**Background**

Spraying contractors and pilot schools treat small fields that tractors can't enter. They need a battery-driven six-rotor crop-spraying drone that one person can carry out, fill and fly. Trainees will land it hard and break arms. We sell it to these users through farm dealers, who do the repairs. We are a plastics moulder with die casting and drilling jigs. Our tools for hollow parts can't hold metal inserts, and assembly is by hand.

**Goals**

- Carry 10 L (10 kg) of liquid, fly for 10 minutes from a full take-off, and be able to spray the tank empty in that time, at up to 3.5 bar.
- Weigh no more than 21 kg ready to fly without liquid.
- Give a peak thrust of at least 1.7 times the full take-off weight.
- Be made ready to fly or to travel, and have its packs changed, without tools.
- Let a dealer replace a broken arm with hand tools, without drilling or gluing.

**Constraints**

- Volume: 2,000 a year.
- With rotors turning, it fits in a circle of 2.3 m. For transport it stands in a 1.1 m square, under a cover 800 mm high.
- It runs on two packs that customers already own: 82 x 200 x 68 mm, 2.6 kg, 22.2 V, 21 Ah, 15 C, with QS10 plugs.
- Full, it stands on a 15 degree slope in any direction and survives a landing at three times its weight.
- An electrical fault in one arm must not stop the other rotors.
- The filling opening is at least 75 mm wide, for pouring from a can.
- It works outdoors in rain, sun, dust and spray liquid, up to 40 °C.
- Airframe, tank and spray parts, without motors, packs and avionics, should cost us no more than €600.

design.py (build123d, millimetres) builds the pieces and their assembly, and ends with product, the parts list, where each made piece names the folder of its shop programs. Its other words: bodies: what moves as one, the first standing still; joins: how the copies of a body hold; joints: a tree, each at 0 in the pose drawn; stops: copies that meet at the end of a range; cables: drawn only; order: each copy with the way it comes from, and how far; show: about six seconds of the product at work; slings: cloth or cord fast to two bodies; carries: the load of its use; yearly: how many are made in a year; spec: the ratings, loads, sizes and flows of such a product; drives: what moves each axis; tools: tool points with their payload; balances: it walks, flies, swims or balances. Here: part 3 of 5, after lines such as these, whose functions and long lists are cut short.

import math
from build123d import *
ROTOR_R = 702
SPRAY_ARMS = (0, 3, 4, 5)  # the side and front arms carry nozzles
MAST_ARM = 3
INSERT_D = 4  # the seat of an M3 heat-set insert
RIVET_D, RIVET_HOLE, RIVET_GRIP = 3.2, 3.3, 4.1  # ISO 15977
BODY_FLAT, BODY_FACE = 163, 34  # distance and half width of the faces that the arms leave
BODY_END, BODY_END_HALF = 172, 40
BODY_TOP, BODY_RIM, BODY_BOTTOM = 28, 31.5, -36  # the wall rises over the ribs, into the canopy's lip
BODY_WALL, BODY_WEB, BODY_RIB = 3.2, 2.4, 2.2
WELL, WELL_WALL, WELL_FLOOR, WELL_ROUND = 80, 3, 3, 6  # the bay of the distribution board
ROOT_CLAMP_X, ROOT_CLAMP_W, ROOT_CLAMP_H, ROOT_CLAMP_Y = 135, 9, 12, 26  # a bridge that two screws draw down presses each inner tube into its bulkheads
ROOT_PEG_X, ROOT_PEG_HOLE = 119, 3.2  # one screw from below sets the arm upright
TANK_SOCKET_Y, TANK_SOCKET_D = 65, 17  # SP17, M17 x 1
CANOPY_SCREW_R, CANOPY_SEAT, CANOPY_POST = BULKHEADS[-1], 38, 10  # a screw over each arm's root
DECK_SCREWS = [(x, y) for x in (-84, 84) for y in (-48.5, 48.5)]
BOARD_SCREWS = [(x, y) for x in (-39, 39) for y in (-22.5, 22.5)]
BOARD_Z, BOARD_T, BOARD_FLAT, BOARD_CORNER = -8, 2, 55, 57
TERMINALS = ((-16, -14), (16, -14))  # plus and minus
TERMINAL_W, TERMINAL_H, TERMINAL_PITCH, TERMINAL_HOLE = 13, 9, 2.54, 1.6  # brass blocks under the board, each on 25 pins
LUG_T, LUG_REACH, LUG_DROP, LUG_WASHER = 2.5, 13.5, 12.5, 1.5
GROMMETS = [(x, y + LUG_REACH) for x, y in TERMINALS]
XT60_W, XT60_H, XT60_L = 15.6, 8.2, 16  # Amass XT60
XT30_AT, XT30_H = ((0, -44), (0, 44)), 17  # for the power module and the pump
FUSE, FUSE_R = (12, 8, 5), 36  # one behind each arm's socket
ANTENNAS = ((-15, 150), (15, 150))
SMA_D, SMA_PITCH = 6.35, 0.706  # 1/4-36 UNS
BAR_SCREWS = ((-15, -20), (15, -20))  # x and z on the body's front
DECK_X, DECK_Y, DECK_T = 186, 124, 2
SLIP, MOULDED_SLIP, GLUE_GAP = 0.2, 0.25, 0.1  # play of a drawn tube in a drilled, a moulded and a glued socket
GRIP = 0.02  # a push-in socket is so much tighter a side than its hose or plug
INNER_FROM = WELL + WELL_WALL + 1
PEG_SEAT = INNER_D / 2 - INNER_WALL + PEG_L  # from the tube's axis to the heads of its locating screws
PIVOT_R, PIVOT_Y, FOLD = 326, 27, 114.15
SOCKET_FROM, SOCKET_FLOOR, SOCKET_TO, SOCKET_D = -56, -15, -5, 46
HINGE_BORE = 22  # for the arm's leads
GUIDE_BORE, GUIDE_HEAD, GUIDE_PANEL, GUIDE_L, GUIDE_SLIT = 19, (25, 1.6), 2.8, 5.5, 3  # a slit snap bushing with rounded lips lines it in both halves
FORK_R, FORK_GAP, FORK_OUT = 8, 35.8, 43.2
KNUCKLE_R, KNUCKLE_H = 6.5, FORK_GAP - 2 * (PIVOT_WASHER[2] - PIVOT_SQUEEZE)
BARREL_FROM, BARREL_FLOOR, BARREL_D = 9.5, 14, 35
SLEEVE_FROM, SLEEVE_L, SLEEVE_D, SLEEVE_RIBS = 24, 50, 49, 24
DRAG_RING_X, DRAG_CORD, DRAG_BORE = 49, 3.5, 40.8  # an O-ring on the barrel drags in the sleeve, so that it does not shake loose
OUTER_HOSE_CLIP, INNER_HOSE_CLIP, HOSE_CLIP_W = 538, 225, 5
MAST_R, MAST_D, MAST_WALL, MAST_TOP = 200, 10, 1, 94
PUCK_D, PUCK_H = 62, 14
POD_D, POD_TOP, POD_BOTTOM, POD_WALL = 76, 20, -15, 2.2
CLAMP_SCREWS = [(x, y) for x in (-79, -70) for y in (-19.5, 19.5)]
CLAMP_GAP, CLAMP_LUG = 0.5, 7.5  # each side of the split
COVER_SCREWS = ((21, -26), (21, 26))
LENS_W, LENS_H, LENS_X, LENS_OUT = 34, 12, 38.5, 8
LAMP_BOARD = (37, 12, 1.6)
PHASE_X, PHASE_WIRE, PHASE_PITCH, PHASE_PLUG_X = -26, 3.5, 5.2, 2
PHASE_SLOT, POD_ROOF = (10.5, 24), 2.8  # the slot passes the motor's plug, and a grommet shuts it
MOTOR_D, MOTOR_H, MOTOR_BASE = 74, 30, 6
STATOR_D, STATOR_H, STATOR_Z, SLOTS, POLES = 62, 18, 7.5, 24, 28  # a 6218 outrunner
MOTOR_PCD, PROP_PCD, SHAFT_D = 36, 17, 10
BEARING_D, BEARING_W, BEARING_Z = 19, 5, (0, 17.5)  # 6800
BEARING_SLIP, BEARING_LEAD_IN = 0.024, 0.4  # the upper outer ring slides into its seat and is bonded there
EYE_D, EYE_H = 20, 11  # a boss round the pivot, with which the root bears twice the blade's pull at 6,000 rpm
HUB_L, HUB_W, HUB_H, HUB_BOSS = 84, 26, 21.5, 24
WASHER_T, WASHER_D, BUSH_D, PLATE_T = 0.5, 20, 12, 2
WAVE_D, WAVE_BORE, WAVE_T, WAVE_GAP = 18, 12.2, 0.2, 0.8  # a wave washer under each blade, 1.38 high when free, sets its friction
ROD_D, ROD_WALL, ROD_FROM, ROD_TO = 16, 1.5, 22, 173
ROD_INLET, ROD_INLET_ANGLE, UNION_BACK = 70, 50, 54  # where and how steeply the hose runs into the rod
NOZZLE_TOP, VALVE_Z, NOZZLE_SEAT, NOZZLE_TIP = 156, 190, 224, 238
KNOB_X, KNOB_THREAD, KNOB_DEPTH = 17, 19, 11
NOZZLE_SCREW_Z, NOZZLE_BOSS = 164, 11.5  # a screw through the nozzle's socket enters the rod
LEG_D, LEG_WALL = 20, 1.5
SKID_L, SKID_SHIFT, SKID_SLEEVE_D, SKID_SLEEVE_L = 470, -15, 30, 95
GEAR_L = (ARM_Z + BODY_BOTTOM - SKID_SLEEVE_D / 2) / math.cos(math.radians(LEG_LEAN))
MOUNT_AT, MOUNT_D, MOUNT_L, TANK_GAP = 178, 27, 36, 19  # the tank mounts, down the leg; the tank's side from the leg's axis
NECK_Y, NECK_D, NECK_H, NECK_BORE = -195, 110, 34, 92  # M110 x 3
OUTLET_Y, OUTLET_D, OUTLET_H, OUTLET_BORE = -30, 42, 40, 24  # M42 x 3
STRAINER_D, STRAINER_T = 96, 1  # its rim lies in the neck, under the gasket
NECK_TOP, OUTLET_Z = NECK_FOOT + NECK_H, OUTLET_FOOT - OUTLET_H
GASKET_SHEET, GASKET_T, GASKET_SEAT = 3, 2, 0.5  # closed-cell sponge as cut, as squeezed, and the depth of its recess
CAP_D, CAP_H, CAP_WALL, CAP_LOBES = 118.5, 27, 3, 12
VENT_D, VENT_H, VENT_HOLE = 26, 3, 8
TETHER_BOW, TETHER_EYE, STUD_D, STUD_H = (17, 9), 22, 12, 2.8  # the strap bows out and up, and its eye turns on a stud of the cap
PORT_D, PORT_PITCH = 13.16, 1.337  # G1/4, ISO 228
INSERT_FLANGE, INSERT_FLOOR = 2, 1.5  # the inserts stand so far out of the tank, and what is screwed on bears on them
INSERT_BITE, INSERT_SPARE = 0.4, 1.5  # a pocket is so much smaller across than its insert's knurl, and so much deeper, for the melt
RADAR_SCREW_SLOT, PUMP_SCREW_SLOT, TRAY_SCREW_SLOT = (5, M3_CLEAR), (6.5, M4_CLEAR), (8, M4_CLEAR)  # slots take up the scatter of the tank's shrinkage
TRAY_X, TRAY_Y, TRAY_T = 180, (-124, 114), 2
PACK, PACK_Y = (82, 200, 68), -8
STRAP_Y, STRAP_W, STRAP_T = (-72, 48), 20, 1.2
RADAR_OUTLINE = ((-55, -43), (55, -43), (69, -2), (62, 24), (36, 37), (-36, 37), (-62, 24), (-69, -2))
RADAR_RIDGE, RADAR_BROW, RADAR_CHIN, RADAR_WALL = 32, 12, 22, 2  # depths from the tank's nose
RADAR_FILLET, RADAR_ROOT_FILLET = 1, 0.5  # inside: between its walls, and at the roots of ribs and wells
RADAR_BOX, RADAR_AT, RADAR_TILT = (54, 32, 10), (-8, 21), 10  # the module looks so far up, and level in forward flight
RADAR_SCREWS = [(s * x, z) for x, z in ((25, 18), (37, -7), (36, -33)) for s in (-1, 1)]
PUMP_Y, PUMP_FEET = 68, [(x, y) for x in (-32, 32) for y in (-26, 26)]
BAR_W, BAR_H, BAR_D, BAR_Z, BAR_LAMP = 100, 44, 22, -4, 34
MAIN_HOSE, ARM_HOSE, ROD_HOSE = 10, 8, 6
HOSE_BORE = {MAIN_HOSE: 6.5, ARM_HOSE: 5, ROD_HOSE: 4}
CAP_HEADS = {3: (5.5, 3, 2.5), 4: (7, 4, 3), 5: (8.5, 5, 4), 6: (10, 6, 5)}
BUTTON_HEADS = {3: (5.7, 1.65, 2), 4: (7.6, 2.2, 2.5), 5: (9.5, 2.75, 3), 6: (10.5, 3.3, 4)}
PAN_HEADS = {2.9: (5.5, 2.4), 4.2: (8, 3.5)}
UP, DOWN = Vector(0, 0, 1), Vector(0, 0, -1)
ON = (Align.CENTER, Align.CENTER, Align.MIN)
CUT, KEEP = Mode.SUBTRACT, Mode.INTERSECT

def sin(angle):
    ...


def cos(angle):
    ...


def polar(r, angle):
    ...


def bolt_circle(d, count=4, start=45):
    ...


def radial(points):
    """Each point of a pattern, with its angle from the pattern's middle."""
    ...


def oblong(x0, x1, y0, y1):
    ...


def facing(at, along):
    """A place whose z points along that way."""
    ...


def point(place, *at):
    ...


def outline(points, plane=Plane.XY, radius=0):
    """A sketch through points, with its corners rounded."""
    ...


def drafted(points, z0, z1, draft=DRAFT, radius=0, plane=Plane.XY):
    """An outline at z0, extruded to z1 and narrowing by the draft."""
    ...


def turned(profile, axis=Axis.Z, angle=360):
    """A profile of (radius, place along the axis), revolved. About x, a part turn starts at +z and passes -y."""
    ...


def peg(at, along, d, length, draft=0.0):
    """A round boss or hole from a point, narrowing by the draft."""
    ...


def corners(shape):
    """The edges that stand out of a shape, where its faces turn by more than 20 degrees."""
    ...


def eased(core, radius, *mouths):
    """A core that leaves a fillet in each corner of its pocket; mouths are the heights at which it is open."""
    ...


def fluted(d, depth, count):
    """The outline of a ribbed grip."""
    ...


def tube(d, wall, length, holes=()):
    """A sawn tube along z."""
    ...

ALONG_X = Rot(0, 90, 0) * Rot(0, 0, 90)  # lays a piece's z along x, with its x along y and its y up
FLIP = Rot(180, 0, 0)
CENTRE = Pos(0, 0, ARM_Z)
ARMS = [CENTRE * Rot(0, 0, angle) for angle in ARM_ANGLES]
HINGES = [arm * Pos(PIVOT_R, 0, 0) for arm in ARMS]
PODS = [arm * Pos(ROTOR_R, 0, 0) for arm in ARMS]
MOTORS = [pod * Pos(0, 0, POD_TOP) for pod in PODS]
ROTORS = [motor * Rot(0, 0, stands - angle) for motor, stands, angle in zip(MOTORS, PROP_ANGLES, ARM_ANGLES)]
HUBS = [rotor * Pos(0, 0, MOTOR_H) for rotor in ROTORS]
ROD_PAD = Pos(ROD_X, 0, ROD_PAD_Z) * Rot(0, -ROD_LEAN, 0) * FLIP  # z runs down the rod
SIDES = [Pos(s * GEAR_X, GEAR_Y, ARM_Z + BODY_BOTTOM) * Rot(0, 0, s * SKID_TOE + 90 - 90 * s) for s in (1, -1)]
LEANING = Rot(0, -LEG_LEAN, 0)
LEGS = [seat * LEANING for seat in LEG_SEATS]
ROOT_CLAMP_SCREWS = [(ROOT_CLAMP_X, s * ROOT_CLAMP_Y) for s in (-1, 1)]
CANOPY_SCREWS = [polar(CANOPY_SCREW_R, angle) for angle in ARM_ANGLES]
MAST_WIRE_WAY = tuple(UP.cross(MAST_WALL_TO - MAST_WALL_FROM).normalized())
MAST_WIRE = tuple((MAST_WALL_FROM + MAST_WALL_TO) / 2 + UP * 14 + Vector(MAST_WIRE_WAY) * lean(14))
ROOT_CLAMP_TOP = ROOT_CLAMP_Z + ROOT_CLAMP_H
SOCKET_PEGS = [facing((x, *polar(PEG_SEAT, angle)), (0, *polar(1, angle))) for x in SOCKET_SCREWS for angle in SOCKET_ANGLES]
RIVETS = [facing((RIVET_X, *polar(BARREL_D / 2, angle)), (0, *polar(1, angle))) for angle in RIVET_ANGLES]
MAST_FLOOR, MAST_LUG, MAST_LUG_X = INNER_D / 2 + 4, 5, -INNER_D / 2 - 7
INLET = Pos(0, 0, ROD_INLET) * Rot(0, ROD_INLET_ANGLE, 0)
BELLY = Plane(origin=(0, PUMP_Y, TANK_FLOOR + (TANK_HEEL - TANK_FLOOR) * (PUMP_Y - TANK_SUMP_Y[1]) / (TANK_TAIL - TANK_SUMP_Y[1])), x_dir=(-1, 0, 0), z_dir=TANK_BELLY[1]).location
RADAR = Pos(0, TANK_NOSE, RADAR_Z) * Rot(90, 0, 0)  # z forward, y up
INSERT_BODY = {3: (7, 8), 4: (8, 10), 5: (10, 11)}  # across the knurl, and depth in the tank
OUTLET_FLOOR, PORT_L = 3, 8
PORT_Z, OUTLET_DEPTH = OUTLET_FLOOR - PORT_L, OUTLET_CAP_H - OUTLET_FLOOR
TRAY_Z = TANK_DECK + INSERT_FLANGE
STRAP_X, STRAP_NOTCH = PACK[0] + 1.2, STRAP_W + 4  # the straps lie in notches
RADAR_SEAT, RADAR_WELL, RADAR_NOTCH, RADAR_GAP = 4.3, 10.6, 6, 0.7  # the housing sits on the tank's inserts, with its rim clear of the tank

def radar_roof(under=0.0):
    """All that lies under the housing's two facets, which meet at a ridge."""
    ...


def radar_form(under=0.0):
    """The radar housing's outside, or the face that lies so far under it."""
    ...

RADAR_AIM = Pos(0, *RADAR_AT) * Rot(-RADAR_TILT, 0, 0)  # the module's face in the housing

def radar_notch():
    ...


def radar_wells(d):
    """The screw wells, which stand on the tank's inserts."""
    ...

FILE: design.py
def radar_room():
    with BuildPart() as room:
        add(radar_roof(RADAR_WALL))
        fillet(room.edges().sort_by(Axis.Z)[-1], RADAR_FILLET)
        add(radar_wells(RADAR_WELL), mode=CUT)
        for x, deeper in ((RADAR_BOX[0] / 2 - 4, 0), (RADAR_BOX[0] / 2 + 1, 3)):  # two ribs seat the module, and two more fence it
            with BuildPart(mode=CUT):
                add([drafted(oblong(s * x - 0.8, s * x + 0.8, RADAR_AT[0] - 12, RADAR_AT[0] + 16), RADAR_RIDGE, 10) for s in (-1, 1)])
                with Locations(RADAR_AIM * Pos(0, 0, -deeper)):
                    Box(80, 80, 40, align=ON, mode=KEEP)
        fillet([edge for edge in corners(room.part) if abs((edge @ 0).X) < RADAR_OUTLINE[1][0]], RADAR_ROOT_FILLET)
        add(eased(radar_form(RADAR_WALL), RADAR_FILLET, 0), mode=KEEP)
    return room.part


def make_radar_housing():
    with BuildPart() as housing:
        add(radar_form())
        add([radar_room(), radar_notch()], mode=CUT)
        add([peg((*p, RADAR_SEAT), UP, 7.2, RADAR_RIDGE, -1) for p in RADAR_SCREWS], mode=CUT)
        with BuildSketch():
            with Locations(*(Location((x, y), angle) for x, y, angle in radial(RADAR_SCREWS))):
                SlotOverall(*RADAR_SCREW_SLOT)
        extrude(amount=RADAR_SEAT, mode=CUT)
    return housing.part


# ---------------------------------------------------------------- Bought fasteners
def socket_screw(d, length, head, top, key):
    """A screw whose head has that outline of (radius, height)."""
    tip = min(0.12 * d, 0.6)
    with BuildPart() as screw:
        add(turned([(0, -length), (d / 2 - tip, -length), (d / 2, tip - length), (d / 2, 0), *head, (0, top)]))
        with BuildSketch(Plane.XY.offset(top)):
            RegularPolygon(key / 2, 6, major_radius=False)
        extrude(amount=-0.55 * top, mode=CUT)
    return screw.part


def cap_screw(d, length):  # ISO 4762
    head, high, key = CAP_HEADS[d]
    return socket_screw(d, length, [(head / 2, 0), (head / 2, 0.9 * high), (0.45 * head, high)], high, key)


def button_screw(d, length):  # ISO 7380
    head, high, key = BUTTON_HEADS[d]
    return socket_screw(d, length, [(head / 2, 0), (head / 2, 0.15 * high), (0.45 * head, 0.4 * high), (0.2 * head + 0.2, high)], high, key)


def tapping_screw(d, length):
    head, high = PAN_HEADS[d]
    with BuildPart() as screw:
        add(turned([(0, -length), (0.1 * d, -length), (d / 2, 0.8 * d - length), (d / 2, 0), (head / 2, 0), (head / 2, 0.58 * high), (0.325 * head, high), (0, high)]))
        with Locations((0, 0, high)):
            for angle in (0, 90):
                Box(0.5 * head, 0.12 * head, high, rotation=(0, 0, angle), mode=CUT)
    return screw.part


def nut(d, flats, high, crown=0.0):  # ISO 4032; with a crown, ISO 10511
    with BuildPart() as piece:
        with BuildSketch():
            RegularPolygon(flats / 2, 6, major_radius=False)
        extrude(amount=high)
        if crown:
            add(turned([(0, high), (0.47 * flats, high), (0.4 * flats, high + crown), (0, high + crown)]))
        Hole(d / 2)
    return piece.part


def ring(d, bore, high):
    return tube(d, (d - bore) / 2, high)


def make_wave_washer():
    """At its working height, with three waves."""
    wave = (WAVE_GAP - WAVE_T) / 2
    rims = [Edge.make_spline([(*polar(d / 2, angle), wave + wave * cos(3 * angle)) for angle in range(0, 360, 10)], periodic=True) for d in (WAVE_BORE, WAVE_D)]
    with BuildPart() as washer:
        extrude(Face.make_surface_from_curves(*rims), WAVE_T, dir=UP)
    return washer.part


def make_lead_guide():
    """A snap bushing whose head bears on z = 0; its slit lies away from the pivot, where the leads do not rub."""
    (head, high), r, bore = GUIDE_HEAD, HINGE_BORE / 2 - 0.15, GUIDE_BORE / 2
    with BuildPart() as guide:
        with BuildSketch(Plane.XZ) as section:
            Polygon((bore, high), (bore, -GUIDE_L), (r - 0.2, -GUIDE_L), (r + 0.6, -GUIDE_PANEL), (r, -GUIDE_PANEL), (r, 0), (head / 2, 0), (head / 2, high), align=None)
            tail, mouth = section.vertices().group_by(Axis.X)[0].sort_by(Axis.Y)
            fillet(mouth, 2.5)
            fillet(section.vertices().sort_by_distance(tail)[0], 1)
        revolve(axis=Axis.Z)
        Box(head, GUIDE_SLIT, head, align=(Align.MAX, Align.CENTER, Align.CENTER), mode=CUT)
    return guide.part


def make_blind_rivet():
    """As set through a barrel and its tube."""
    r, back = RIVET_D / 2, -RIVET_GRIP
    with BuildPart() as rivet:
        add(turned([(1, 1.3), (2.1, 1), (3.35, 0.45), (3.35, 0), (r, 0), (r, back), (2.3, back - 1.3), (1.7, back - RIVET_D), (1, back - RIVET_D)]))
    return rivet.part


def make_rivet_mandrel():
    """What stays in a rivet when it is set."""
    tail = -RIVET_GRIP - RIVET_D
    with BuildPart() as mandrel:
        add(turned([(0, 0.4), (1, 0.4), (1, tail), (1.5, tail), (1.5, tail - 0.6), (0.8, tail - 1.3), (0, tail - 1.3)]))
    return mandrel.part


def make_drag_ring():
    with BuildPart() as piece:
        Torus((BARREL_D + DRAG_CORD) / 2, DRAG_CORD / 2)
    return piece.part


def heat_set_insert(length):  # M3
    with BuildPart() as insert:
        add(turned([(1.5, 0), (INSERT_D / 2, 0), (INSERT_D / 2, -length), (1.5, -length)]))
    return insert.part


def blind_insert(size):
    """A closed insert whose face stands out of the tank's skin."""
    d, depth = INSERT_BODY[size]
    root = (d - INSERT_BITE) / 2
    with BuildPart() as insert:  # in the tank it is drawn at its pocket's size: the crests of its knurl, as large as its head, lie in the melted wall
        add(turned([(size / 2, INSERT_FLANGE), (d / 2, INSERT_FLANGE), (d / 2, 0), (root, 0), (root, -depth), (0, -depth), (0, INSERT_FLOOR - depth), (size / 2, INSERT_FLOOR - depth)]))
    return insert.part


def make_circlip():  # DIN 471, 10 x 1
    with BuildPart() as clip:
        with BuildSketch():
            with Locations((0, 0.36)):
                Circle(6.24)
            with Locations((-2.7, -5.3), (2.7, -5.3)):
                Rectangle(3, 4.6)
            Circle(4.8, mode=CUT)
            Rectangle(2.4, 12, align=(Align.CENTER, Align.MAX), mode=CUT)
            with Locations((-2.7, -6), (2.7, -6)):
                Circle(0.75, mode=CUT)
        extrude(amount=1)
    return clip.part


def grommet(seat, bore, panel, flange):
    """The panel's outer face lies on z = 0."""
    r = seat / 2
    with BuildPart() as piece:
        add(turned([(bore / 2, -2), (r + flange, -2), (r + flange, 0), (r, 0), (r, panel), (r + 1.2, panel), (r - 0.5, panel + 3), (bore / 2, panel + 3)]))
    return piece.part


# ---------------------------------------------------------------- Bought motor, with its base on z = 0
BEARING_TUBE_D, BEARING_TUBE_TOP = 23, BEARING_Z[1] + BEARING_W
MAGNET_BORE, BELL_BORE, BELL_FROM, BELL_LID = STATOR_D + 1, MOTOR_D - 3, MOTOR_BASE + 0.6, MOTOR_H - 2.2
AIR_INLET, AIR_OUTLETS = 3.8, 12  # the bell draws air in through the base and throws it out under its lid


def make_motor_base():
    r, slip, c = BEARING_D / 2 - 0.006, (BEARING_D + BEARING_SLIP) / 2, BEARING_LEAD_IN  # the lower seat is N7, the upper F6
    with BuildPart() as base:
        add(turned([(r, c), (r + c, 0), (MOTOR_D / 2 - 1, 0), (MOTOR_D / 2, 1), (MOTOR_D / 2, MOTOR_BASE), (BEARING_TUBE_D / 2, MOTOR_BASE), (BEARING_TUBE_D / 2, BEARING_TUBE_TOP),
                    (slip + c, BEARING_TUBE_TOP), (slip, BEARING_TUBE_TOP - c), (slip, BEARING_Z[1]), (r - 1, BEARING_Z[1]), (r - 1, BEARING_W), (r, BEARING_W)]))
        add([Rot(0, 0, 90 * k - 33) * turned([(22.5, 0), (33, 0), (33, MOTOR_BASE), (22.5, MOTOR_BASE)], angle=66) for k in range(4)], mode=CUT)  # air and wire ways
        add([Rot(0, 0, 90 * k - 33) * turned([(32, 0), (MOTOR_D, 0), (MOTOR_D, AIR_INLET), (32, AIR_INLET)], angle=66) for k in range(4)], mode=CUT)  # open to the side, over the pod's top
        with Locations(*bolt_circle(MOTOR_PCD)):
            Cylinder(2, MOTOR_BASE, align=ON, mode=CUT)
    return base.part


def make_motor_windings():
    with BuildPart() as stator:
        with BuildSketch():
            Circle(21.5)
            with PolarLocations(25, SLOTS):
                Rectangle(9, 5)  # a coil on each tooth
            with PolarLocations(STATOR_D / 2 - 1.2, SLOTS):
                Rectangle(2, 6.4)
            Circle(BEARING_TUBE_D / 2, mode=CUT)
            with PolarLocations(16, 6):
                Circle(3, mode=CUT)
        extrude(amount=STATOR_H)
    return stator.part

def make_motor_bell():
    r, s, boss = MOTOR_D / 2, SHAFT_D / 2, BEARING_TUBE_TOP + 0.5
    with BuildPart() as bell:
        add(turned([(0, -2.4), (s - 0.4, -2.4), (s, -2), (s, -1.1), (s - 0.2, -1.1), (s - 0.2, 0), (s, 0), (s, BEARING_TUBE_TOP), (s + 1.2, BEARING_TUBE_TOP), (s + 1.2, boss),
                    (11.2, boss), (11.2, BELL_LID), (BELL_BORE / 2, BELL_LID), (BELL_BORE / 2, BELL_FROM), (r, BELL_FROM), (r, MOTOR_H - 5.6), (r - 0.5, MOTOR_H - 5.2), (r, MOTOR_H - 4.8),
                    (r, MOTOR_H - 1.5), (r - 1.5, MOTOR_H), (s - 0.02, MOTOR_H), (s - 0.02, MOTOR_H + 3), (s - 0.5, MOTOR_H + 3.5), (0, MOTOR_H + 3.5)]))
        over = STATOR_Z + STATOR_H
        with PolarLocations(0, AIR_OUTLETS):
            add(turned([(BELL_BORE / 2 - 1, over), (r + 1, over), (r + 1, BELL_LID), (BELL_BORE / 2 - 1, BELL_LID)], angle=22), mode=CUT)
        with PolarLocations(BELL_BORE / 2 - 7.5, AIR_OUTLETS, -4), Locations((0, 0, BELL_LID)):  # fan vanes
            Box(16, 1.5, 1.6, align=(Align.CENTER, Align.CENTER, Align.MAX))
        add([peg((*p, MOTOR_H), DOWN, 3, MOTOR_H - boss) for p in bolt_circle(PROP_PCD)], mode=CUT)
    return bell.part


def make_motor_magnets():
    with BuildPart() as magnets:
        with BuildSketch():
            Circle(BELL_BORE / 2)
            Circle(BELL_BORE / 2 - 1.6, mode=CUT)
            with PolarLocations(MAGNET_BORE / 2 + 1.3, POLES):
                Rectangle(2.6, 5.8)
        extrude(amount=STATOR_H)
    return magnets.part


# ---------------------------------------------------------------- Bought electrics
CONTROLLER_X, CONTROLLER_W, CONTROLLER_H, POD_FLOOR = (-28, 18), 36, 16, POD_BOTTOM + 2.5
FLIGHT_BOX, POWER_BOX, RECEIVER_BOX = (46, 73, 18), (34, 53, 14), (41, 51, 13)
POWER_X, RECEIVER_X = 54, -54
PACK_PLUG, PACK_PLUG_PINS, PACK_LEAD_Z = (31, 16, 58), 15, 16  # QS10, with plus on the side of its key; the height of a pack's leads
PHASE_PLUG = (16, 21, 8)  # Amass MR60
SIGNAL_PLUG, SIGNAL_IN = (8, 4.2, 5.5), 2.5  # JST GH, and how far it goes into its socket
TANK_PLUG_DROP, TANK_PLUG_REACH = 27, 34
AVIONICS = {"Flight controller": (FLIGHT_BOX, 0), "Power module": (POWER_BOX, POWER_X), "Radio receiver": (RECEIVER_BOX, RECEIVER_X)}
# Sockets on the deck, none of which faces another unit: the unit, the way that it faces, its place along that side and its height
SOCKETS = {**{f"throttle {k + 1}": ("Flight controller", (0, end), end * (18 - 14 * (k % 3)), 7) for k, end in enumerate((1, 1, 1, -1, -1, -1))},
           "tank": ("Flight controller", (0, 1), -3, 13.5), "status": ("Flight controller", (0, 1), 10, 13.5), "antenna": ("Flight controller", (0, 1), -15, 13.5),
           "5 V in": ("Flight controller", (0, -1), 13, 13.5), "battery in": ("Flight controller", (0, -1), 0, 13.5), "sticks in": ("Flight controller", (0, -1), -13, 13.5),
           "5 V out": ("Power module", (1, 0), -10, 7), "battery out": ("Power module", (1, 0), 6, 7), "12 V tank": ("Power module", (0, 1), 0, 7), "12 V out": ("Power module", (0, -1), 9, 7),
           "sticks out": ("Radio receiver", (-1, 0), 0, 7), "12 V in": ("Radio receiver", (0, -1), 12, 7), "camera": ("Radio receiver", (0, -1), 0, 7)}


def case(size, radius=3):
    """A small closed unit with a chamfer round its lid."""
    with BuildPart() as unit:
        with BuildSketch():
            RectangleRounded(size[0], size[1], radius)
        extrude(amount=size[2])
        chamfer(unit.faces().sort_by(Axis.Z)[-1].edges(), 1)
    return unit.part


def socket_place(name):
    """The mouth of a socket on its unit, with z outward."""
    unit, (nx, ny), along, z = SOCKETS[name]
    size = AVIONICS[unit][0]
    return Plane(origin=(nx * size[0] / 2 + abs(ny) * along, ny * size[1] / 2 + abs(nx) * along, z), x_dir=(-ny, nx, 0), z_dir=(nx, ny, 0)).location


def avionic(unit):
    with BuildPart() as piece:
        add(case(AVIONICS[unit][0]))
        with Locations(*(socket_place(name) for name, (owner, *_) in SOCKETS.items() if owner == unit)):
            Box(SIGNAL_PLUG[0] - 2 * GRIP, SIGNAL_PLUG[1] - 2 * GRIP, 2 * SIGNAL_IN, mode=CUT)
    return piece.part


def make_signal_plug():
    wide, high, long = SIGNAL_PLUG
    with BuildPart() as plug:
        with Locations((0, 0, -SIGNAL_IN)):
            Box(wide, high, long, align=ON)
        with Locations((0, high / 2, 0.2)):  # its latch and key
            Box(3, 1.6, long - SIGNAL_IN - 0.2, align=ON)
        Hole(3 / 2)
    return plug.part


def make_phase_plug():
    with BuildPart() as pair:
        Box(*PHASE_PLUG, align=(Align.MIN, Align.CENTER, Align.MIN))
        chamfer(pair.edges().filter_by(Axis.X).group_by(Axis.Y)[-1], 2)  # its key
    return pair.part


def make_tank_socket():
    """Its flange and gasket bear on the body's floor at z = 0, and its nose points down."""
    r = TANK_SOCKET_D / 2
    with BuildPart() as socket:
        add(turned([(0, 12), (r, 12), (r, 0), (12, 0), (12, -2.5), (r, -2.5), (r, -11), (0, -11)]))
    return socket.part


def make_tank_plug():
    """An elbow with a coupling ring; its lead leaves along +x."""
    with BuildPart() as plug:
        add([drafted(fluted(25, 0.8, 12), -3, -16, 1), peg((0, 0, -16), DOWN, 18, TANK_PLUG_DROP - 7)])
        add([peg((0, 0, -TANK_PLUG_DROP), (1, 0, 0), 15, TANK_PLUG_REACH, 2)])
        add(peg((0, 0, -3), DOWN, TANK_SOCKET_D, 8), mode=CUT)
    return plug.part


def make_speed_controller():
    x0, x1 = CONTROLLER_X
    with BuildPart() as controller:
        with Locations(((x0 + x1) / 2, 0)):
            add(case((x1 - x0, CONTROLLER_W, CONTROLLER_H), 7))
    return controller.part


def make_xt60_socket():
    """It lies on the board, with its nose along +x from the origin."""
    with BuildPart() as socket:
        with Locations((0, 0, XT60_H / 2)):
            Box(10.4, XT60_W, XT60_H, align=(Align.MAX, Align.CENTER, Align.CENTER))
            Box(7.5, XT60_W - 2, XT60_H - 2, align=(Align.MIN, Align.CENTER, Align.CENTER))
    return socket.part


def make_xt60_plug():
    with BuildPart() as plug:
        with Locations((0, 0, XT60_H / 2)):
            Box(XT60_L, XT60_W, XT60_H, align=(Align.MIN, Align.CENTER, Align.CENTER))
            chamfer(plug.edges().filter_by(Axis.X).group_by(Axis.Y)[-1], 1.2)  # its key
            Box(7.6, XT60_W - 2 - 2 * GRIP, XT60_H - 2 - 2 * GRIP, align=(Align.MIN, Align.CENTER, Align.CENTER), mode=CUT)
    return plug.part


def make_xt30_pair():
    with BuildPart() as pair:
        Box(10.2, 5.2, XT30_H, align=ON)
        chamfer(pair.edges().filter_by(Axis.Z).group_by(Axis.X)[-1], 1.5)
    return pair.part


def plug_half(male):
    """Half of a QS10 pair, from its back on z = 0; the plug's shroud enters the socket."""
    wide, thick, long = PACK_PLUG
    with BuildPart() as half:
        Box(wide, thick, long / 2, align=ON)
        chamfer(half.edges().filter_by(Axis.Z).group_by(Axis.X)[-1], 4)
        with Locations((0, 0, 10)), GridLocations(0, thick, 1, 2):  # grips
            Box(16, 1.6, 10, mode=CUT)
        with BuildSketch(Plane.XY.offset(long / 2)):
            SlotOverall(wide - 5 + 2 * GRIP * male, thick - 5 + 2 * GRIP * male)
        extrude(amount=12 if male else -12.2, mode=Mode.ADD if male else CUT)
    return half.part


def make_board_terminal():
    """A tapped block whose pins are soldered in the board; z points away from it."""
    with BuildPart() as block:
        Box(TERMINAL_W, TERMINAL_W, TERMINAL_H, align=ON)
        add(peg((0, 0, TERMINAL_H), DOWN, 6, TERMINAL_H - 0.5), mode=CUT)  # M6
    return block.part


def make_cable_lug():
    """An angled lug for 16 mm2 that hangs under z = 0, with its barrel toward the floor."""
    with BuildPart() as lug:
        with BuildSketch():
            Circle(TERMINAL_W / 2)
            Rectangle(9, LUG_REACH, align=(Align.CENTER, Align.MIN))
            Circle(3.2, mode=CUT)
        extrude(amount=-LUG_T)
        add(peg((0, LUG_REACH, 0), DOWN, 9.5, LUG_DROP))
    return lug.part


def make_battery_pack():
    with BuildPart() as pack:
        Box(*PACK, align=ON)
        fillet(pack.edges().filter_by(Axis.Y), 7)
        chamfer([e for side in (0, -1) for e in pack.faces().sort_by(Axis.Y)[side].edges()], 2.5)
    return pack.part


def make_battery_strap():
    """A closed band round both packs and the tray, about y; z = 0 is the tray's underside."""
    high = TRAY_T + PACK[2]
    with BuildPart() as strap:
        for step, mode in ((STRAP_T, Mode.ADD), (0, CUT)):
            with BuildSketch(Plane.XZ) as band:
                Polygon(*oblong(-STRAP_X - step, STRAP_X + step, -step, high + step), align=None)
                fillet(band.vertices().group_by(Axis.Y)[-1], 7 + step)
            extrude(amount=STRAP_W / 2, both=True, mode=mode)
    return strap.part


def make_satellite_antenna():
    r, bore = PUCK_D / 2, (MAST_D + GLUE_GAP) / 2
    with BuildPart() as puck:
        add(turned([(0, 0), (bore, 0), (bore, -12), (7, -12), (8, -6), (r - 8, -6), (r - 1, -2), (r, 1), (r - 1, 4), (r - 5, PUCK_H - 7.5), (r - 16, PUCK_H - 6), (0, PUCK_H - 6)]))
        add(Pos(0, 0, PUCK_H - 7.4) * ring(PUCK_D - 22, PUCK_D - 25, 2), mode=CUT)  # the seam round its lid
    return puck.part


def make_lamp_bar():
    """Camera and two lamps; z points forward from the body's face."""
    with BuildPart() as bar:
        add(drafted([(-BAR_W / 2, -12), (-BAR_W / 2 + 12, -BAR_H / 2), (BAR_W / 2 - 12, -BAR_H / 2), (BAR_W / 2, -12), (BAR_W / 2, 8), (BAR_W / 2 - 14, BAR_H / 2), (14 - BAR_W / 2, BAR_H / 2), (-BAR_W / 2, 8)], 0, BAR_D, 5, 8))
        chamfer(bar.faces().sort_by(Axis.Z)[-1].edges(), 2)
        add(peg((0, 0, BAR_D), UP, 22, 4, 20))
        add([peg((x, -2, BAR_D), DOWN, 20, 2) for x in (-BAR_LAMP, BAR_LAMP)] + [peg((0, 0, BAR_D + 4), DOWN, 12, 2, 30)], mode=CUT)
        add([peg((x, z - BAR_Z, 0), UP, 3.2, 4) + peg((x, z - BAR_Z, 3), UP, 6.4, BAR_D + 2) for x, z in BAR_SCREWS], mode=CUT)
    return bar.part


def make_head_lamp():
    with BuildPart() as lamp:
        add(turned([(0, 0), (10, 0), (10, 2), (8, 3.2), (4, 4), (0, 4)]))
    return lamp.part


def make_radio_antenna():
    """A whip that hangs from its bulkhead socket in the body's web."""
    with BuildPart() as antenna:
        add(turned([(0, 8), (SMA_D / 2, 8), (SMA_D / 2, 0), (5, 0), (5, -22), (4, -26), (3.2, -89), (2, -92), (0, -92)]))
    return antenna.part


# ---------------------------------------------------------------- Bought spray parts
PUMP_AXIS, PUMP_PORT, PUMP_BELL = 29, (38, -41, 28), (46, 73)
ELBOW_DROP, ELBOW_REACH = 22, 22
TEE_REACH, UNION_HALF, FILTER_HALF, METER_HALF = 21, 17, 22, 27
COLLET, HOSE_IN = 3, 11  # a hose goes so far into its socket
NOZZLE_HOSE = ROD_TO - COLLET + HOSE_IN


def make_pump_body():
    x, y, z = PUMP_PORT
    with BuildPart() as pump:
        with BuildSketch(Plane.XY.offset(INSERT_FLANGE)):
            RectangleRounded(76, 64, 5)
            with Locations(*(Location((u, v), angle) for u, v, angle in radial(PUMP_FEET))):
                SlotOverall(*PUMP_SCREW_SLOT, mode=CUT)
        extrude(amount=2.5)
        with BuildSketch(Plane.XZ.offset(50)):  # diaphragm head and crankcase
            with Locations((0, PUMP_AXIS - 0.5)):
                RectangleRounded(52, 49, 7)
        extrude(amount=-62)
        add([peg((0, 12, PUMP_AXIS), (0, 1, 0), 48, PUMP_BELL[0] - 12.5), peg((0, PUMP_BELL[0] - 1, PUMP_AXIS), (0, 1, 0), 38, 21), peg((COLLET - x, y, z), (1, 0, 0), 17, 2 * (x - COLLET))])
        add([peg((-x, y, z), (1, 0, 0), 6.5, 2 * x), *(facing((0, y, z), (s, 0, 0)) * turned([(0, x - HOSE_IN), *hose_socket(MAIN_HOSE, x)[1:], (0, x)]) for s in (-1, 1)),
             peg((0, 14, PUMP_AXIS), (0, 1, 0), 6.04, 60)], mode=CUT)
        add([facing((s * (x - COLLET), y, z), (s, 0, 0)) * collet(MAIN_HOSE) for s in (-1, 1)])  # a collet in each port holds the hose
    return pump.part


def make_pump_rotor():
    start, end = PUMP_BELL
    with BuildPart() as bell:
        add(turned([(0, 16), (3, 16), (3, end - 6.9), (6, end - 6.9), (6, end - 3), (19.5, end - 3), (19.5, start), (23, start), (23, end - 2), (21, end), (0, end)]))
    return bell.part


def hose_socket(hose, reach):
    """The wall of a socket, from its floor out to the seat of its collet."""
    r, mouth = hose / 2, reach - COLLET
    return [(r - 1.5, reach - HOSE_IN), (r - GRIP, reach - HOSE_IN), (r - GRIP, mouth - 2), (r + 1, mouth - 2), (r + 1, mouth)]


def fitting(ports):
    """A push-in fitting whose ports of (way, hose, reach) meet at the origin."""
    with BuildPart() as piece:
        biggest = max(hose for _, hose, _ in ports)
        Sphere(biggest / 2 + 2)
        add([facing((0, 0, 0), along) * turned([(0, 1), (hose / 2 + 1.5, 1), (hose / 2 + 1.5, 5), (hose / 2 + 3.5, 7), (hose / 2 + 3.5, reach - COLLET), (0, reach - COLLET)]) for along, hose, reach in ports])
        add([facing((0, 0, 0), along) * turned([(0, 1), (hose / 2 - 1.5, 1), *hose_socket(hose, reach), (0, reach)]) for along, hose, reach in ports], mode=CUT)
        Sphere(biggest / 2 - 0.8, mode=CUT)
    return piece.part


def collet(hose):
    r = hose / 2
    with BuildPart() as piece:
        add(turned([(r + 0.1, -2), (r + 1 + GRIP, -2), (r + 1 + GRIP, 0), (r + 2.5, 0), (r + 2.5, COLLET), (r + 0.1, COLLET)]))
    return piece.part


MAIN_TEE_PORTS = [((1, 0, 0), ARM_HOSE, TEE_REACH), ((-1, 0, 0), ARM_HOSE, TEE_REACH), ((0, 0, 1), MAIN_HOSE, TEE_REACH + 2)]
BRANCH_TEE_PORTS = [(along, ARM_HOSE, TEE_REACH) for along in ((1, 0, 0), (-1, 0, 0), (0, 0, 1))]
UNION_PORTS = [((0, 0, -1), ARM_HOSE, UNION_HALF + 1), ((0, 0, 1), ROD_HOSE, UNION_HALF + 1)]


def inline(half, d, body_half):
    """A barrel in the main hose, along z."""
    r = MAIN_HOSE / 2
    side = [*hose_socket(MAIN_HOSE, half), (r + 3.5, half - COLLET), (r + 3.5, body_half + 1), (d / 2, body_half)]
    return turned([*side, *((x, -z) for x, z in reversed(side))])


TIE_SPAN, TIE_W, TIE_T = LEG_D / 2 + ARM_HOSE / 2 + 3.5, 3.6, 1.2
LOOM, WRAP_T, WRAP_W, WRAP_PITCH = 8.4, 0.7, 6, 19.5  # the tank's three leads lie in a spiral wrap
LOOM_SPAN, LOOM_TIES = (LEG_D + LOOM) / 2, (-105, -298)
LOOM_OUT, LOOM_BEND = 30, 13  # it is tied to a leg above and below the tank's mount, and bows out round that
LOOM_ROWS = ((0, LOOM_TIES[0] + 22), (0, LOOM_TIES[0] - 14), (LOOM_OUT, 22 - MOUNT_AT), (LOOM_OUT, LOOM_TIES[1] + 46), (0, LOOM_TIES[1] + 12), (0, LOOM_TIES[1] - 24))


def cable_tie(span):
    """Drawn round a leg, about z, and a tee's socket or a lead that lies so far from its axis."""
    with BuildPart() as tie:
        with Locations((-LEG_D / 2 - 2.3, 0, 0)):
            Box(4.6, 6.4, 6.2)  # its head
        for step, mode in ((TIE_T, Mode.ADD), (0, CUT)):
            with BuildSketch():
                r, small = LEG_D / 2 + step, span - LEG_D / 2 + step
                slant = math.degrees(math.acos((r - small) / span))
                Circle(r)
                with Locations((span, 0)):
                    Circle(small)
                Polygon(polar(r, -slant), *(tuple(Vector(span, 0) + polar(small, s * slant))[:2] for s in (-1, 1)), polar(r, slant), align=None)
            extrude(amount=TIE_W / 2, both=True, mode=mode)
    return tie.part


def make_spiral_wrap():
    """A strip that winds round the bundle's way from tie to tie, in the leg's plane."""
    with BuildLine(Plane.XZ) as run:
        FilletPolyline(*LOOM_ROWS, radius=LOOM_BEND)
    path, side, steps = run.wire(), Vector(0, 1, 0), 12

    def wound(r, shift):
        for k in range(steps * int(path.length / WRAP_PITCH - 1) + 1):
            part, angle = ((k / steps + 0.6) * WRAP_PITCH + shift) / path.length, 360 * k / steps - 90
            yield path @ part + (path % part).cross(side) * (r * cos(angle)) + side * (r * sin(angle))

    rims = [Edge.make_spline(list(wound(r, shift))) for r, shift in oblong(LOOM / 2 - WRAP_T, LOOM / 2, -WRAP_W / 2, WRAP_W / 2)]
    ends = [Face(Wire.make_polygon([rim @ end for rim in rims])) for end in (0, 1)]
    with BuildPart() as wrap:
        add(Solid(Shell([*ends, *(Face.make_surface_from_curves(rims[k - 1], rims[k]) for k in range(4))])).fix())
    return wrap.part


def make_line_filter():
    with BuildPart() as piece:
        add(inline(FILTER_HALF, 22, 9))
    return piece.part


def make_flow_meter():
    with BuildPart() as meter:
        add(peg((0, -11, 0), (0, 1, 0), 30, 22))  # the turbine's chamber
        chamfer(meter.edges().filter_by(GeomType.CIRCLE), 2)
        add(inline(METER_HALF, 18, 12))
        add(peg((0, 0, -METER_HALF), UP, MAIN_HOSE - 3, 2 * METER_HALF), mode=CUT)
    return meter.part


def make_outlet_elbow():
    """G1/4 at the top; the hose leaves along +x."""
    with BuildPart() as elbow:
        with Locations((0, 0, -ELBOW_DROP)):
            add(fitting([((1, 0, 0), MAIN_HOSE, ELBOW_REACH)]))
        add([peg((0, 0, 7), DOWN, PORT_D, 7), peg((0, 0, 0), DOWN, 13.6, ELBOW_DROP - 3)])
        with BuildSketch():
            RegularPolygon(8, 6, major_radius=False)
        extrude(amount=-5.5)
        add(peg((0, 0, 7), DOWN, MAIN_HOSE - 3.2, ELBOW_DROP + 7), mode=CUT)
    return elbow.part


def make_nozzle_body():
    r = ROD_D / 2
    with BuildPart() as body:
        add(turned([(0, NOZZLE_TOP), (r + 2, NOZZLE_TOP), (r + 2.5, NOZZLE_TOP + 1), (r + 2.5, ROD_TO + 1), (r + 0.5, ROD_TO + 3), (r + 0.5, ROD_TO + 6), (r + 3, ROD_TO + 7), (r + 3, VALVE_Z + 11),
                    (r + 1, VALVE_Z + 12), (r + 1, NOZZLE_SEAT), (0, NOZZLE_SEAT)]))
        add(peg((0, 0, VALVE_Z), (-1, 0, 0), KNOB_THREAD, KNOB_X + KNOB_DEPTH))  # the anti-drip valve
        add(peg((0, 0, NOZZLE_SCREW_Z), (-1, 0, 0), 8, NOZZLE_BOSS))
        add(peg((0, 0, NOZZLE_SCREW_Z), (-1, 0, 0), 3, NOZZLE_BOSS), mode=CUT)  # M3
        add([turned([(0, NOZZLE_TOP), (r + GLUE_GAP / 2, NOZZLE_TOP), (r + GLUE_GAP / 2, ROD_TO), *((x, ROD_TO - z) for x, z in hose_socket(ROD_HOSE, COLLET)[:0:-1]),
                     (2, NOZZLE_HOSE), (2, NOZZLE_SEAT - 20), (5, NOZZLE_SEAT - 20), (5, NOZZLE_SEAT), (0, NOZZLE_SEAT)]),
             peg((0, 0, VALVE_Z), (-1, 0, 0), 3, KNOB_X + KNOB_DEPTH)], mode=CUT)
    return body.part


def make_nozzle_knob():
    with BuildPart() as knob:
        add(drafted(fluted(27, 1, 12), 0, 13, 1))
        add(turned([(0, 0), (12, 0), (12, 14), (9, 15), (8.5, 21), (0, 21)]))
        Cylinder(KNOB_THREAD / 2, KNOB_DEPTH, align=ON, mode=CUT)
    return knob.part


def make_nozzle_cap():
    r = ROD_D / 2 + 1
    with BuildPart() as cap:
        add(turned([(0, NOZZLE_SEAT - 15), (r + 3.5, NOZZLE_SEAT - 15), (r + 3.5, NOZZLE_SEAT + 2), (r + 1.5, NOZZLE_SEAT + 6), (r - 1, NOZZLE_TIP - 3), (0, NOZZLE_TIP - 3)]))
        with BuildSketch(Plane.XY.offset(NOZZLE_SEAT - 13)):  # wings for the fingers
            with PolarLocations(12, 4):
                SlotOverall(9, 6)
        extrude(amount=15)
        add(turned([(0, NOZZLE_SEAT - 15), (r, NOZZLE_SEAT - 15), (r, NOZZLE_SEAT), (7.5, NOZZLE_SEAT), (7.5, NOZZLE_SEAT + 2), (6, NOZZLE_SEAT + 2), (6, NOZZLE_TIP), (0, NOZZLE_TIP)]), mode=CUT)
    return cap.part


def make_spray_tip():
    with BuildPart() as tip:
        add(turned([(3, NOZZLE_SEAT), (7.5, NOZZLE_SEAT), (7.5, NOZZLE_SEAT + 2), (6, NOZZLE_SEAT + 2), (6, NOZZLE_TIP - 2), (4, NOZZLE_TIP), (0.5, NOZZLE_TIP), (0.5, NOZZLE_TIP - 3), (3, NOZZLE_TIP - 5)]))
        extrude(outline([(-1, NOZZLE_TIP), (0, NOZZLE_TIP - 2), (1, NOZZLE_TIP)], Plane.XZ), 7, both=True, mode=CUT)  # the fan's vee
        with Locations((0, 0, NOZZLE_TIP)), GridLocations(14, 0, 2, 1):  # flats along the fan, by which it is aimed before the cap clamps it
            Box(4, 12, 6, mode=CUT)
    return tip.part


def make_vent_valve():
    """A rubber plug that is pushed through the cap's stud; its head covers the tether's eye."""
    r = VENT_HOLE / 2 + 0.1
    with BuildPart() as vent:
        add(turned([(1, STUD_H + 2.5), (7, STUD_H + 2.5), (8.5, STUD_H), (r, STUD_H), (r, -CAP_WALL), (r + 0.4, -CAP_WALL), (3.5, -CAP_WALL - 4), (1, -CAP_WALL - 4)]))
    return vent.part


def make_filler_strainer():
    """A mesh basket that hangs in the neck's opening."""
    r = NECK_BORE / 2 - 0.4
    with BuildPart() as basket:
        add(turned([(STRAINER_D / 2, 0), (STRAINER_D / 2, -STRAINER_T), (r, -STRAINER_T), (r, -5), (r - 8, -60), (0, -60), (0, -59), (r - 9, -59), (r - 1.5, -5), (r - 1.5, 0)]))
        with PolarLocations(22, 6), Locations((0, 0, -60)):
            Cylinder(9, 3, mode=CUT)
    return basket.part


# ---------------------------------------------------------------- Where the small pieces stand
def each(frames, *places):
    """Those places in each of the frames."""
    return [frame * place for frame in frames for place in places]


def spots(points, z, along=UP):
    return [facing((*p, z), along) for p in points]


def at_ports(ports, hose):
    return [facing(Vector(*along) * (reach - COLLET), along) for along, size, reach in ports if size == hose]


OUTLET = Pos(0, OUTLET_Y, OUTLET_Z - GASKET_T - OUTLET_FLOOR)
ELBOW = OUTLET * Pos(0, 0, PORT_Z)
NECK = Pos(0, NECK_Y, 0)
BOARD = CENTRE * Pos(0, 0, BOARD_Z)
DECK = CENTRE * Pos(0, 0, BODY_TOP + DECK_T)
BAR = CENTRE * Pos(0, -BODY_END, BAR_Z) * Rot(90, 0, 0)
MAST = ARMS[MAST_ARM] * Pos(MAST_R, 0, 0)
LENS = Pos(LENS_X, 0, -LENS_H / 2) * ALONG_X
RADAR_HOUSING = RADAR * Pos(0, 0, RADAR_GAP)
RADAR_FACE = RADAR_HOUSING * RADAR_AIM
TANK_SOCKET = CENTRE * Pos(0, TANK_SOCKET_Y, BODY_BOTTOM)
TANK_PLUG = TANK_SOCKET * Rot(0, 0, 205)
LOOM_LEG = LEGS[2]  # the left rear one
LINE_FILTER = ELBOW * Pos(ELBOW_REACH + 10, 0, -ELBOW_DROP) * Rot(0, 110, 0) * Pos(0, 0, FILTER_HALF + 24)
FRONT_LEGS = LEGS[0], LEGS[3]
MAIN_TEE_SEAT = FRONT_LEGS[1] * Pos(0, 0, -262) * Rot(0, 0, -50)  # x from the leg's axis to the tee's
BRANCH_SEATS = [leg * Pos(0, 0, -64) for leg in FRONT_LEGS]
MAIN_TEE = MAIN_TEE_SEAT * Plane(origin=(TIE_SPAN, 0, 0), x_dir=UP, z_dir=(0, -1, 0)).location
BRANCH_TEES = [seat * Plane(origin=(TIE_SPAN, 0, 0), x_dir=(0, s, 0), z_dir=DOWN).location for seat, s in zip(BRANCH_SEATS, (1, -1))]
FLOW_METER = Plane(origin=(-146, -4, 285), x_dir=(1, 0, 1), z_dir=(-0.8, -0.5, 0.8)).location
ROD_IN_ARM = Pos(ROTOR_R, 0, 0) * ROD_PAD
UNION = ROD_IN_ARM * INLET * Pos(0, 0, -UNION_BACK)
SKIDS = [side * LEANING * Pos(0, 0, -GEAR_L) * Rot(0, 0, 90 - 90 * s) * Pos(0, SKID_SHIFT, 0) for side, s in zip(SIDES, (1, -1))]  # y toward the tail
TEES = each(LEGS, Pos(0, 0, -GEAR_L))
PACK_Z = TRAY_Z + TRAY_T
PACKS = [Pos(s * (STRAP_X - PACK[0] / 2), PACK_Y, PACK_Z) for s in (-1, 1)]
PACK_PLUGS = [Plane(origin=(s * 84, 122, 494), x_dir=(-cos(33), 0, s * sin(33)), z_dir=(s * sin(33), 0, cos(33))).location for s in (-1, 1)]  # both have their key to the left
SPRAYERS = [ARMS[k] for k in SPRAY_ARMS]
LOWER_WASHER, UPPER_WASHER = Pos(0, 0, WAVE_GAP), Pos(0, 0, WAVE_GAP + WASHER_T + EYE_H)
BLADE_ROOT = LOWER_WASHER * Pos(0, 0, WASHER_T + EYE_H / 2)
INNER_TUBES = each(ARMS, Pos(INNER_FROM, 0, 0) * ALONG_X)
ROOT_PEGS = each(ARMS, facing((ROOT_PEG_X, 0, -PEG_SEAT), DOWN))
SIGNAL_PLUGS = {name: DECK * Pos(AVIONICS[unit][1], 0, 0) * socket_place(name) for name, (unit, *_) in SOCKETS.items()}


def rounded(points, radius=0):
    """A run through points, each corner rounded as widely as its straights allow, or to that radius: the corner, place and way at each end of a straight."""
    runs = [b - a for a, b in zip(points, points[1:])]
    halves = [0, *(math.tan(math.radians(a.get_angle(b)) / 2) for a, b in zip(runs, runs[1:])), 0]
    widest = [(run.length - 2) / max(a + b, 1e-9) for run, a, b in zip(runs, halves, halves[1:])]
    marks = [(0, points[0], runs[0].normalized())]
    for k in range(1, len(points) - 1):
        if halves[k] > 1e-3:
            back = halves[k] * min(widest[k - 1], widest[k], radius or math.inf)
            marks += [(k, points[k] + run * step, run) for run, step in ((runs[k - 1].normalized(), -back), (runs[k].normalized(), back))]
    return marks + [(len(points) - 1, points[-1], runs[-1].normalized())]


def within(place, *points):
    return [point(place, *p) for p in points]


def port(place, along, reach, lead):
    """From the floor of a hose's socket straight out of it."""
    return within(place, *(Vector(*along) * (reach + step) for step in (-HOSE_IN, 0, lead)))


def hose(d, points, radius=0):
    marks = rounded(points, radius)
    with BuildPart() as piece:
        with BuildLine() as path:
            for k, ((_, a, along), (_, b, _)) in enumerate(zip(marks, marks[1:])):
                TangentArc(a, b, tangent=along) if k % 2 else Line(a, b)
        with BuildSketch(Plane(origin=marks[0][1], z_dir=marks[0][2])):
            Circle(d / 2)
            Circle(HOSE_BORE[d] / 2, mode=CUT)
        sweep(path=path.line)
    return piece.part


CRAFT, ALONG, BACK = Pos(0, 0, 0), Vector(1, 0, 0), Vector(-1, 0, 0)
PUMP_HEAD = BELLY * Pos(0, *PUMP_PORT[1:])
HOSE_RUNS = {  # the liquid's way from the tank; the last lies in an arm's frame
    "Outlet hose": (MAIN_HOSE, port(ELBOW * Pos(0, 0, -ELBOW_DROP), ALONG, ELBOW_REACH, 10) + port(LINE_FILTER, DOWN, FILTER_HALF, 10)[::-1]),
    "Suction hose": (MAIN_HOSE, port(LINE_FILTER, UP, FILTER_HALF, 42) + port(PUMP_HEAD, BACK, PUMP_PORT[0], 84)[::-1]),
    "Pressure hose": (MAIN_HOSE, port(PUMP_HEAD, ALONG, PUMP_PORT[0], 24) + port(FLOW_METER, DOWN, METER_HALF, 20)[::-1]),
    "Meter hose": (MAIN_HOSE, port(FLOW_METER, UP, METER_HALF, 10) + port(MAIN_TEE, UP, TEE_REACH + 2, 16)[::-1]),
    "Left feed hose": (ARM_HOSE, port(MAIN_TEE, ALONG, TEE_REACH, 12) + within(FRONT_LEGS[1], (32, -4, -MOUNT_AT)) + port(BRANCH_TEES[1], UP, TEE_REACH, 25)[::-1]),
    "Right feed hose": (ARM_HOSE, port(MAIN_TEE, BACK, TEE_REACH, 55) + within(CRAFT, (-110, -10, 214), (30, 20, 214), (92, 0, 266)) + within(FRONT_LEGS[0], (-4, 36, -250), (-2, 33, -150)) + port(BRANCH_TEES[0], UP, TEE_REACH, 18)[::-1]),
    "Rod hose": (ROD_HOSE, port(UNION, UP, UNION_HALF + 1, 10) + within(ROD_IN_ARM, (0, 0, ROD_INLET), (0, 0, NOZZLE_HOSE)), 3 * ROD_HOSE),
}

PLACES = {
    "Centre body": [CENTRE],
    "Canopy": [CENTRE],
    "Canopy seal": [CENTRE * Pos(0, 0, BODY_RIM)],
    "Canopy insert": each([CENTRE], *spots(CANOPY_SCREWS, CANOPY_SEAT)),
    "Canopy washer": each([CENTRE], *spots(CANOPY_SCREWS, CANOPY_SEAT + 2.5)),
    "Canopy screw": each([CENTRE], *spots(CANOPY_SCREWS, CANOPY_SEAT + 3)),
    "Grommet": each([CENTRE], *(Pos(*p, BODY_BOTTOM) for p in GROMMETS)),
    "Tank socket": [TANK_SOCKET],
    "Tank socket nut": [TANK_SOCKET * Pos(0, 0, WELL_FLOOR)],
    "Tank plug": [TANK_PLUG],
    "Lead grommet": [CENTRE * facing(MAST_WIRE, MAST_WIRE_WAY)],
    "Distribution board": [BOARD],
    "Board screw": each([BOARD], *spots(BOARD_SCREWS, BOARD_T)),
    "Board terminal": each([BOARD], *spots(TERMINALS, 0, DOWN)),
    "Terminal screw": each([BOARD], *spots(TERMINALS, -TERMINAL_H - LUG_T - LUG_WASHER, DOWN)),
    "Cable lug": each([BOARD], *(Pos(*p, -TERMINAL_H) for p in TERMINALS)),
    "Terminal washer": each([BOARD], *spots(TERMINALS, -TERMINAL_H - LUG_T, DOWN)),
    "Arm socket": each(ARMS, Pos(BOARD_FLAT + 0.5, 0, BOARD_Z + BOARD_T)),
    "Arm plug": each(ARMS, Pos(BOARD_FLAT + 0.5, 0, BOARD_Z + BOARD_T)),
    "Arm fuse": each(ARMS, Pos(FUSE_R, 0, BOARD_Z + BOARD_T)),
    "Auxiliary plug": each([BOARD], *(Pos(*p, BOARD_T) for p in XT30_AT)),
    "Deck": [CENTRE * Pos(0, 0, BODY_TOP)],
    "Deck screw": each([DECK], *spots(DECK_SCREWS, 0)),
    "Flight controller": [DECK],
    "Power module": [DECK * Pos(POWER_X, 0, 0)],
    "Radio receiver": [DECK * Pos(RECEIVER_X, 0, 0)],
    "Signal plug": list(SIGNAL_PLUGS.values()),
    "Radio antenna": each([CENTRE], *(Pos(*p, -BODY_WEB / 2) for p in ANTENNAS)),
    "Antenna nut": each([CENTRE], *spots(ANTENNAS, BODY_WEB / 2)),
    "Lamp bar": [BAR],
    "Head lamp": each([BAR], *spots([(-BAR_LAMP, -2), (BAR_LAMP, -2)], BAR_D - 2)),
    "Lamp bar screw": each([BAR], *spots([(x, z - BAR_Z) for x, z in BAR_SCREWS], 3)),
    "Status lamp": [CENTRE * Pos(0, BODY_END, 3) * Rot(-90, 0, 0)],
    "Mast foot": [MAST * ALONG_X],
    "Mast foot screw": [MAST * facing((0, MAST_LUG_X, MAST_LUG), UP)],

    "Mast foot nut": [MAST * facing((0, MAST_LUG_X, -MAST_LUG), DOWN)],
    "Mast": [MAST * Pos(0, 0, MAST_FLOOR)],
    "Satellite antenna": [MAST * Pos(0, 0, MAST_TOP)],
    "Inner tube": INNER_TUBES,
    "Lead bung": INNER_TUBES,
    "Root insert": ROOT_PEGS,
    "Root screw, thread lock": ROOT_PEGS,
    "Root clamp": each(ARMS, Pos(ROOT_CLAMP_X, 0, 0)),
    "Root clamp screw": each(ARMS, *spots(ROOT_CLAMP_SCREWS, ROOT_CLAMP_TOP)),
    "Root collar": each(ARMS, Pos(BODY_FLAT, 0, 0) * ALONG_X),
    "Inner hose clip": each(SPRAYERS[:2], Pos(INNER_HOSE_CLIP, 0, 0) * ALONG_X),
    "Fixed hinge": HINGES,
    "Hinge insert": each(HINGES, *SOCKET_PEGS),
    "Hinge screw, thread lock": each(HINGES, *SOCKET_PEGS),
    "Inner lead guide": each(HINGES, Pos(SOCKET_TO, 0, 0) * Rot(0, 0, 1) * ALONG_X),
    "Outer lead guide": each(HINGES, Pos(BARREL_FROM + 0.55, 0, 0) * ALONG_X * FLIP),
    "Pivot screw": each(HINGES, Pos(0, PIVOT_Y, FORK_OUT / 2 + 0.04)),
    "Pivot washer": each(HINGES, *(facing((0, PIVOT_Y, s * KNUCKLE_H / 2), (0, 0, s)) for s in (-1, 1))),
    "Pivot nut": each(HINGES, facing((0, PIVOT_Y, -FORK_OUT / 2 - 0.04), DOWN)),
    "Swing hinge": HINGES,
    "Lock sleeve": each(HINGES, Pos(SLEEVE_FROM, 0, 0) * ALONG_X),
    "Sleeve O-ring": each(HINGES, Pos(DRAG_RING_X, 0, 0) * ALONG_X),
    "Outer tube": each(HINGES, Pos(BARREL_FLOOR, 0, 0) * ALONG_X),
    "Tube rivet": each(HINGES, *RIVETS),
    "Rivet mandrel": each(HINGES, *RIVETS),
    "Outer hose clip": each(SPRAYERS, Pos(OUTER_HOSE_CLIP, 0, 0) * ALONG_X),
    "Motor mount": PODS,
    "Finned cover": PODS,
    "Clamp screw, thread lock": each(PODS, *spots(CLAMP_SCREWS, CLAMP_LUG)),
    "Cover screw, thread lock": each(PODS, *spots(COVER_SCREWS, POD_BOTTOM, DOWN)),
    "Speed controller": each(PODS, Pos(0, 0, POD_FLOOR)),
    "Phase plug": each(PODS, Pos(PHASE_PLUG_X, 0, POD_FLOOR + CONTROLLER_H)),
    "Phase grommet": PODS,
    "Lamp lens": each(PODS, LENS),
    "Lamp board": each(PODS, LENS * Pos(0, 0.5, -LAMP_BOARD[2])),
    "Motor screw, thread lock": each(PODS, *spots(bolt_circle(MOTOR_PCD), POD_TOP - POD_ROOF, DOWN)),
    "Motor base": MOTORS,
    "Motor windings": each(MOTORS, Pos(0, 0, STATOR_Z)),
    "Motor bearing outer ring": each(MOTORS, *(Pos(0, 0, z) for z in BEARING_Z)),
    "Motor bearing inner ring": each(ROTORS, *(Pos(0, 0, z) for z in BEARING_Z)),
    "Motor bell": ROTORS,
    "Motor magnets": each(ROTORS, Pos(0, 0, STATOR_Z)),
    "Motor circlip": each(ROTORS, Pos(0, 0, -1.02)),
    "Propeller hub": HUBS,
    "Hub plate": each(HUBS, Pos(0, 0, HUB_H)),
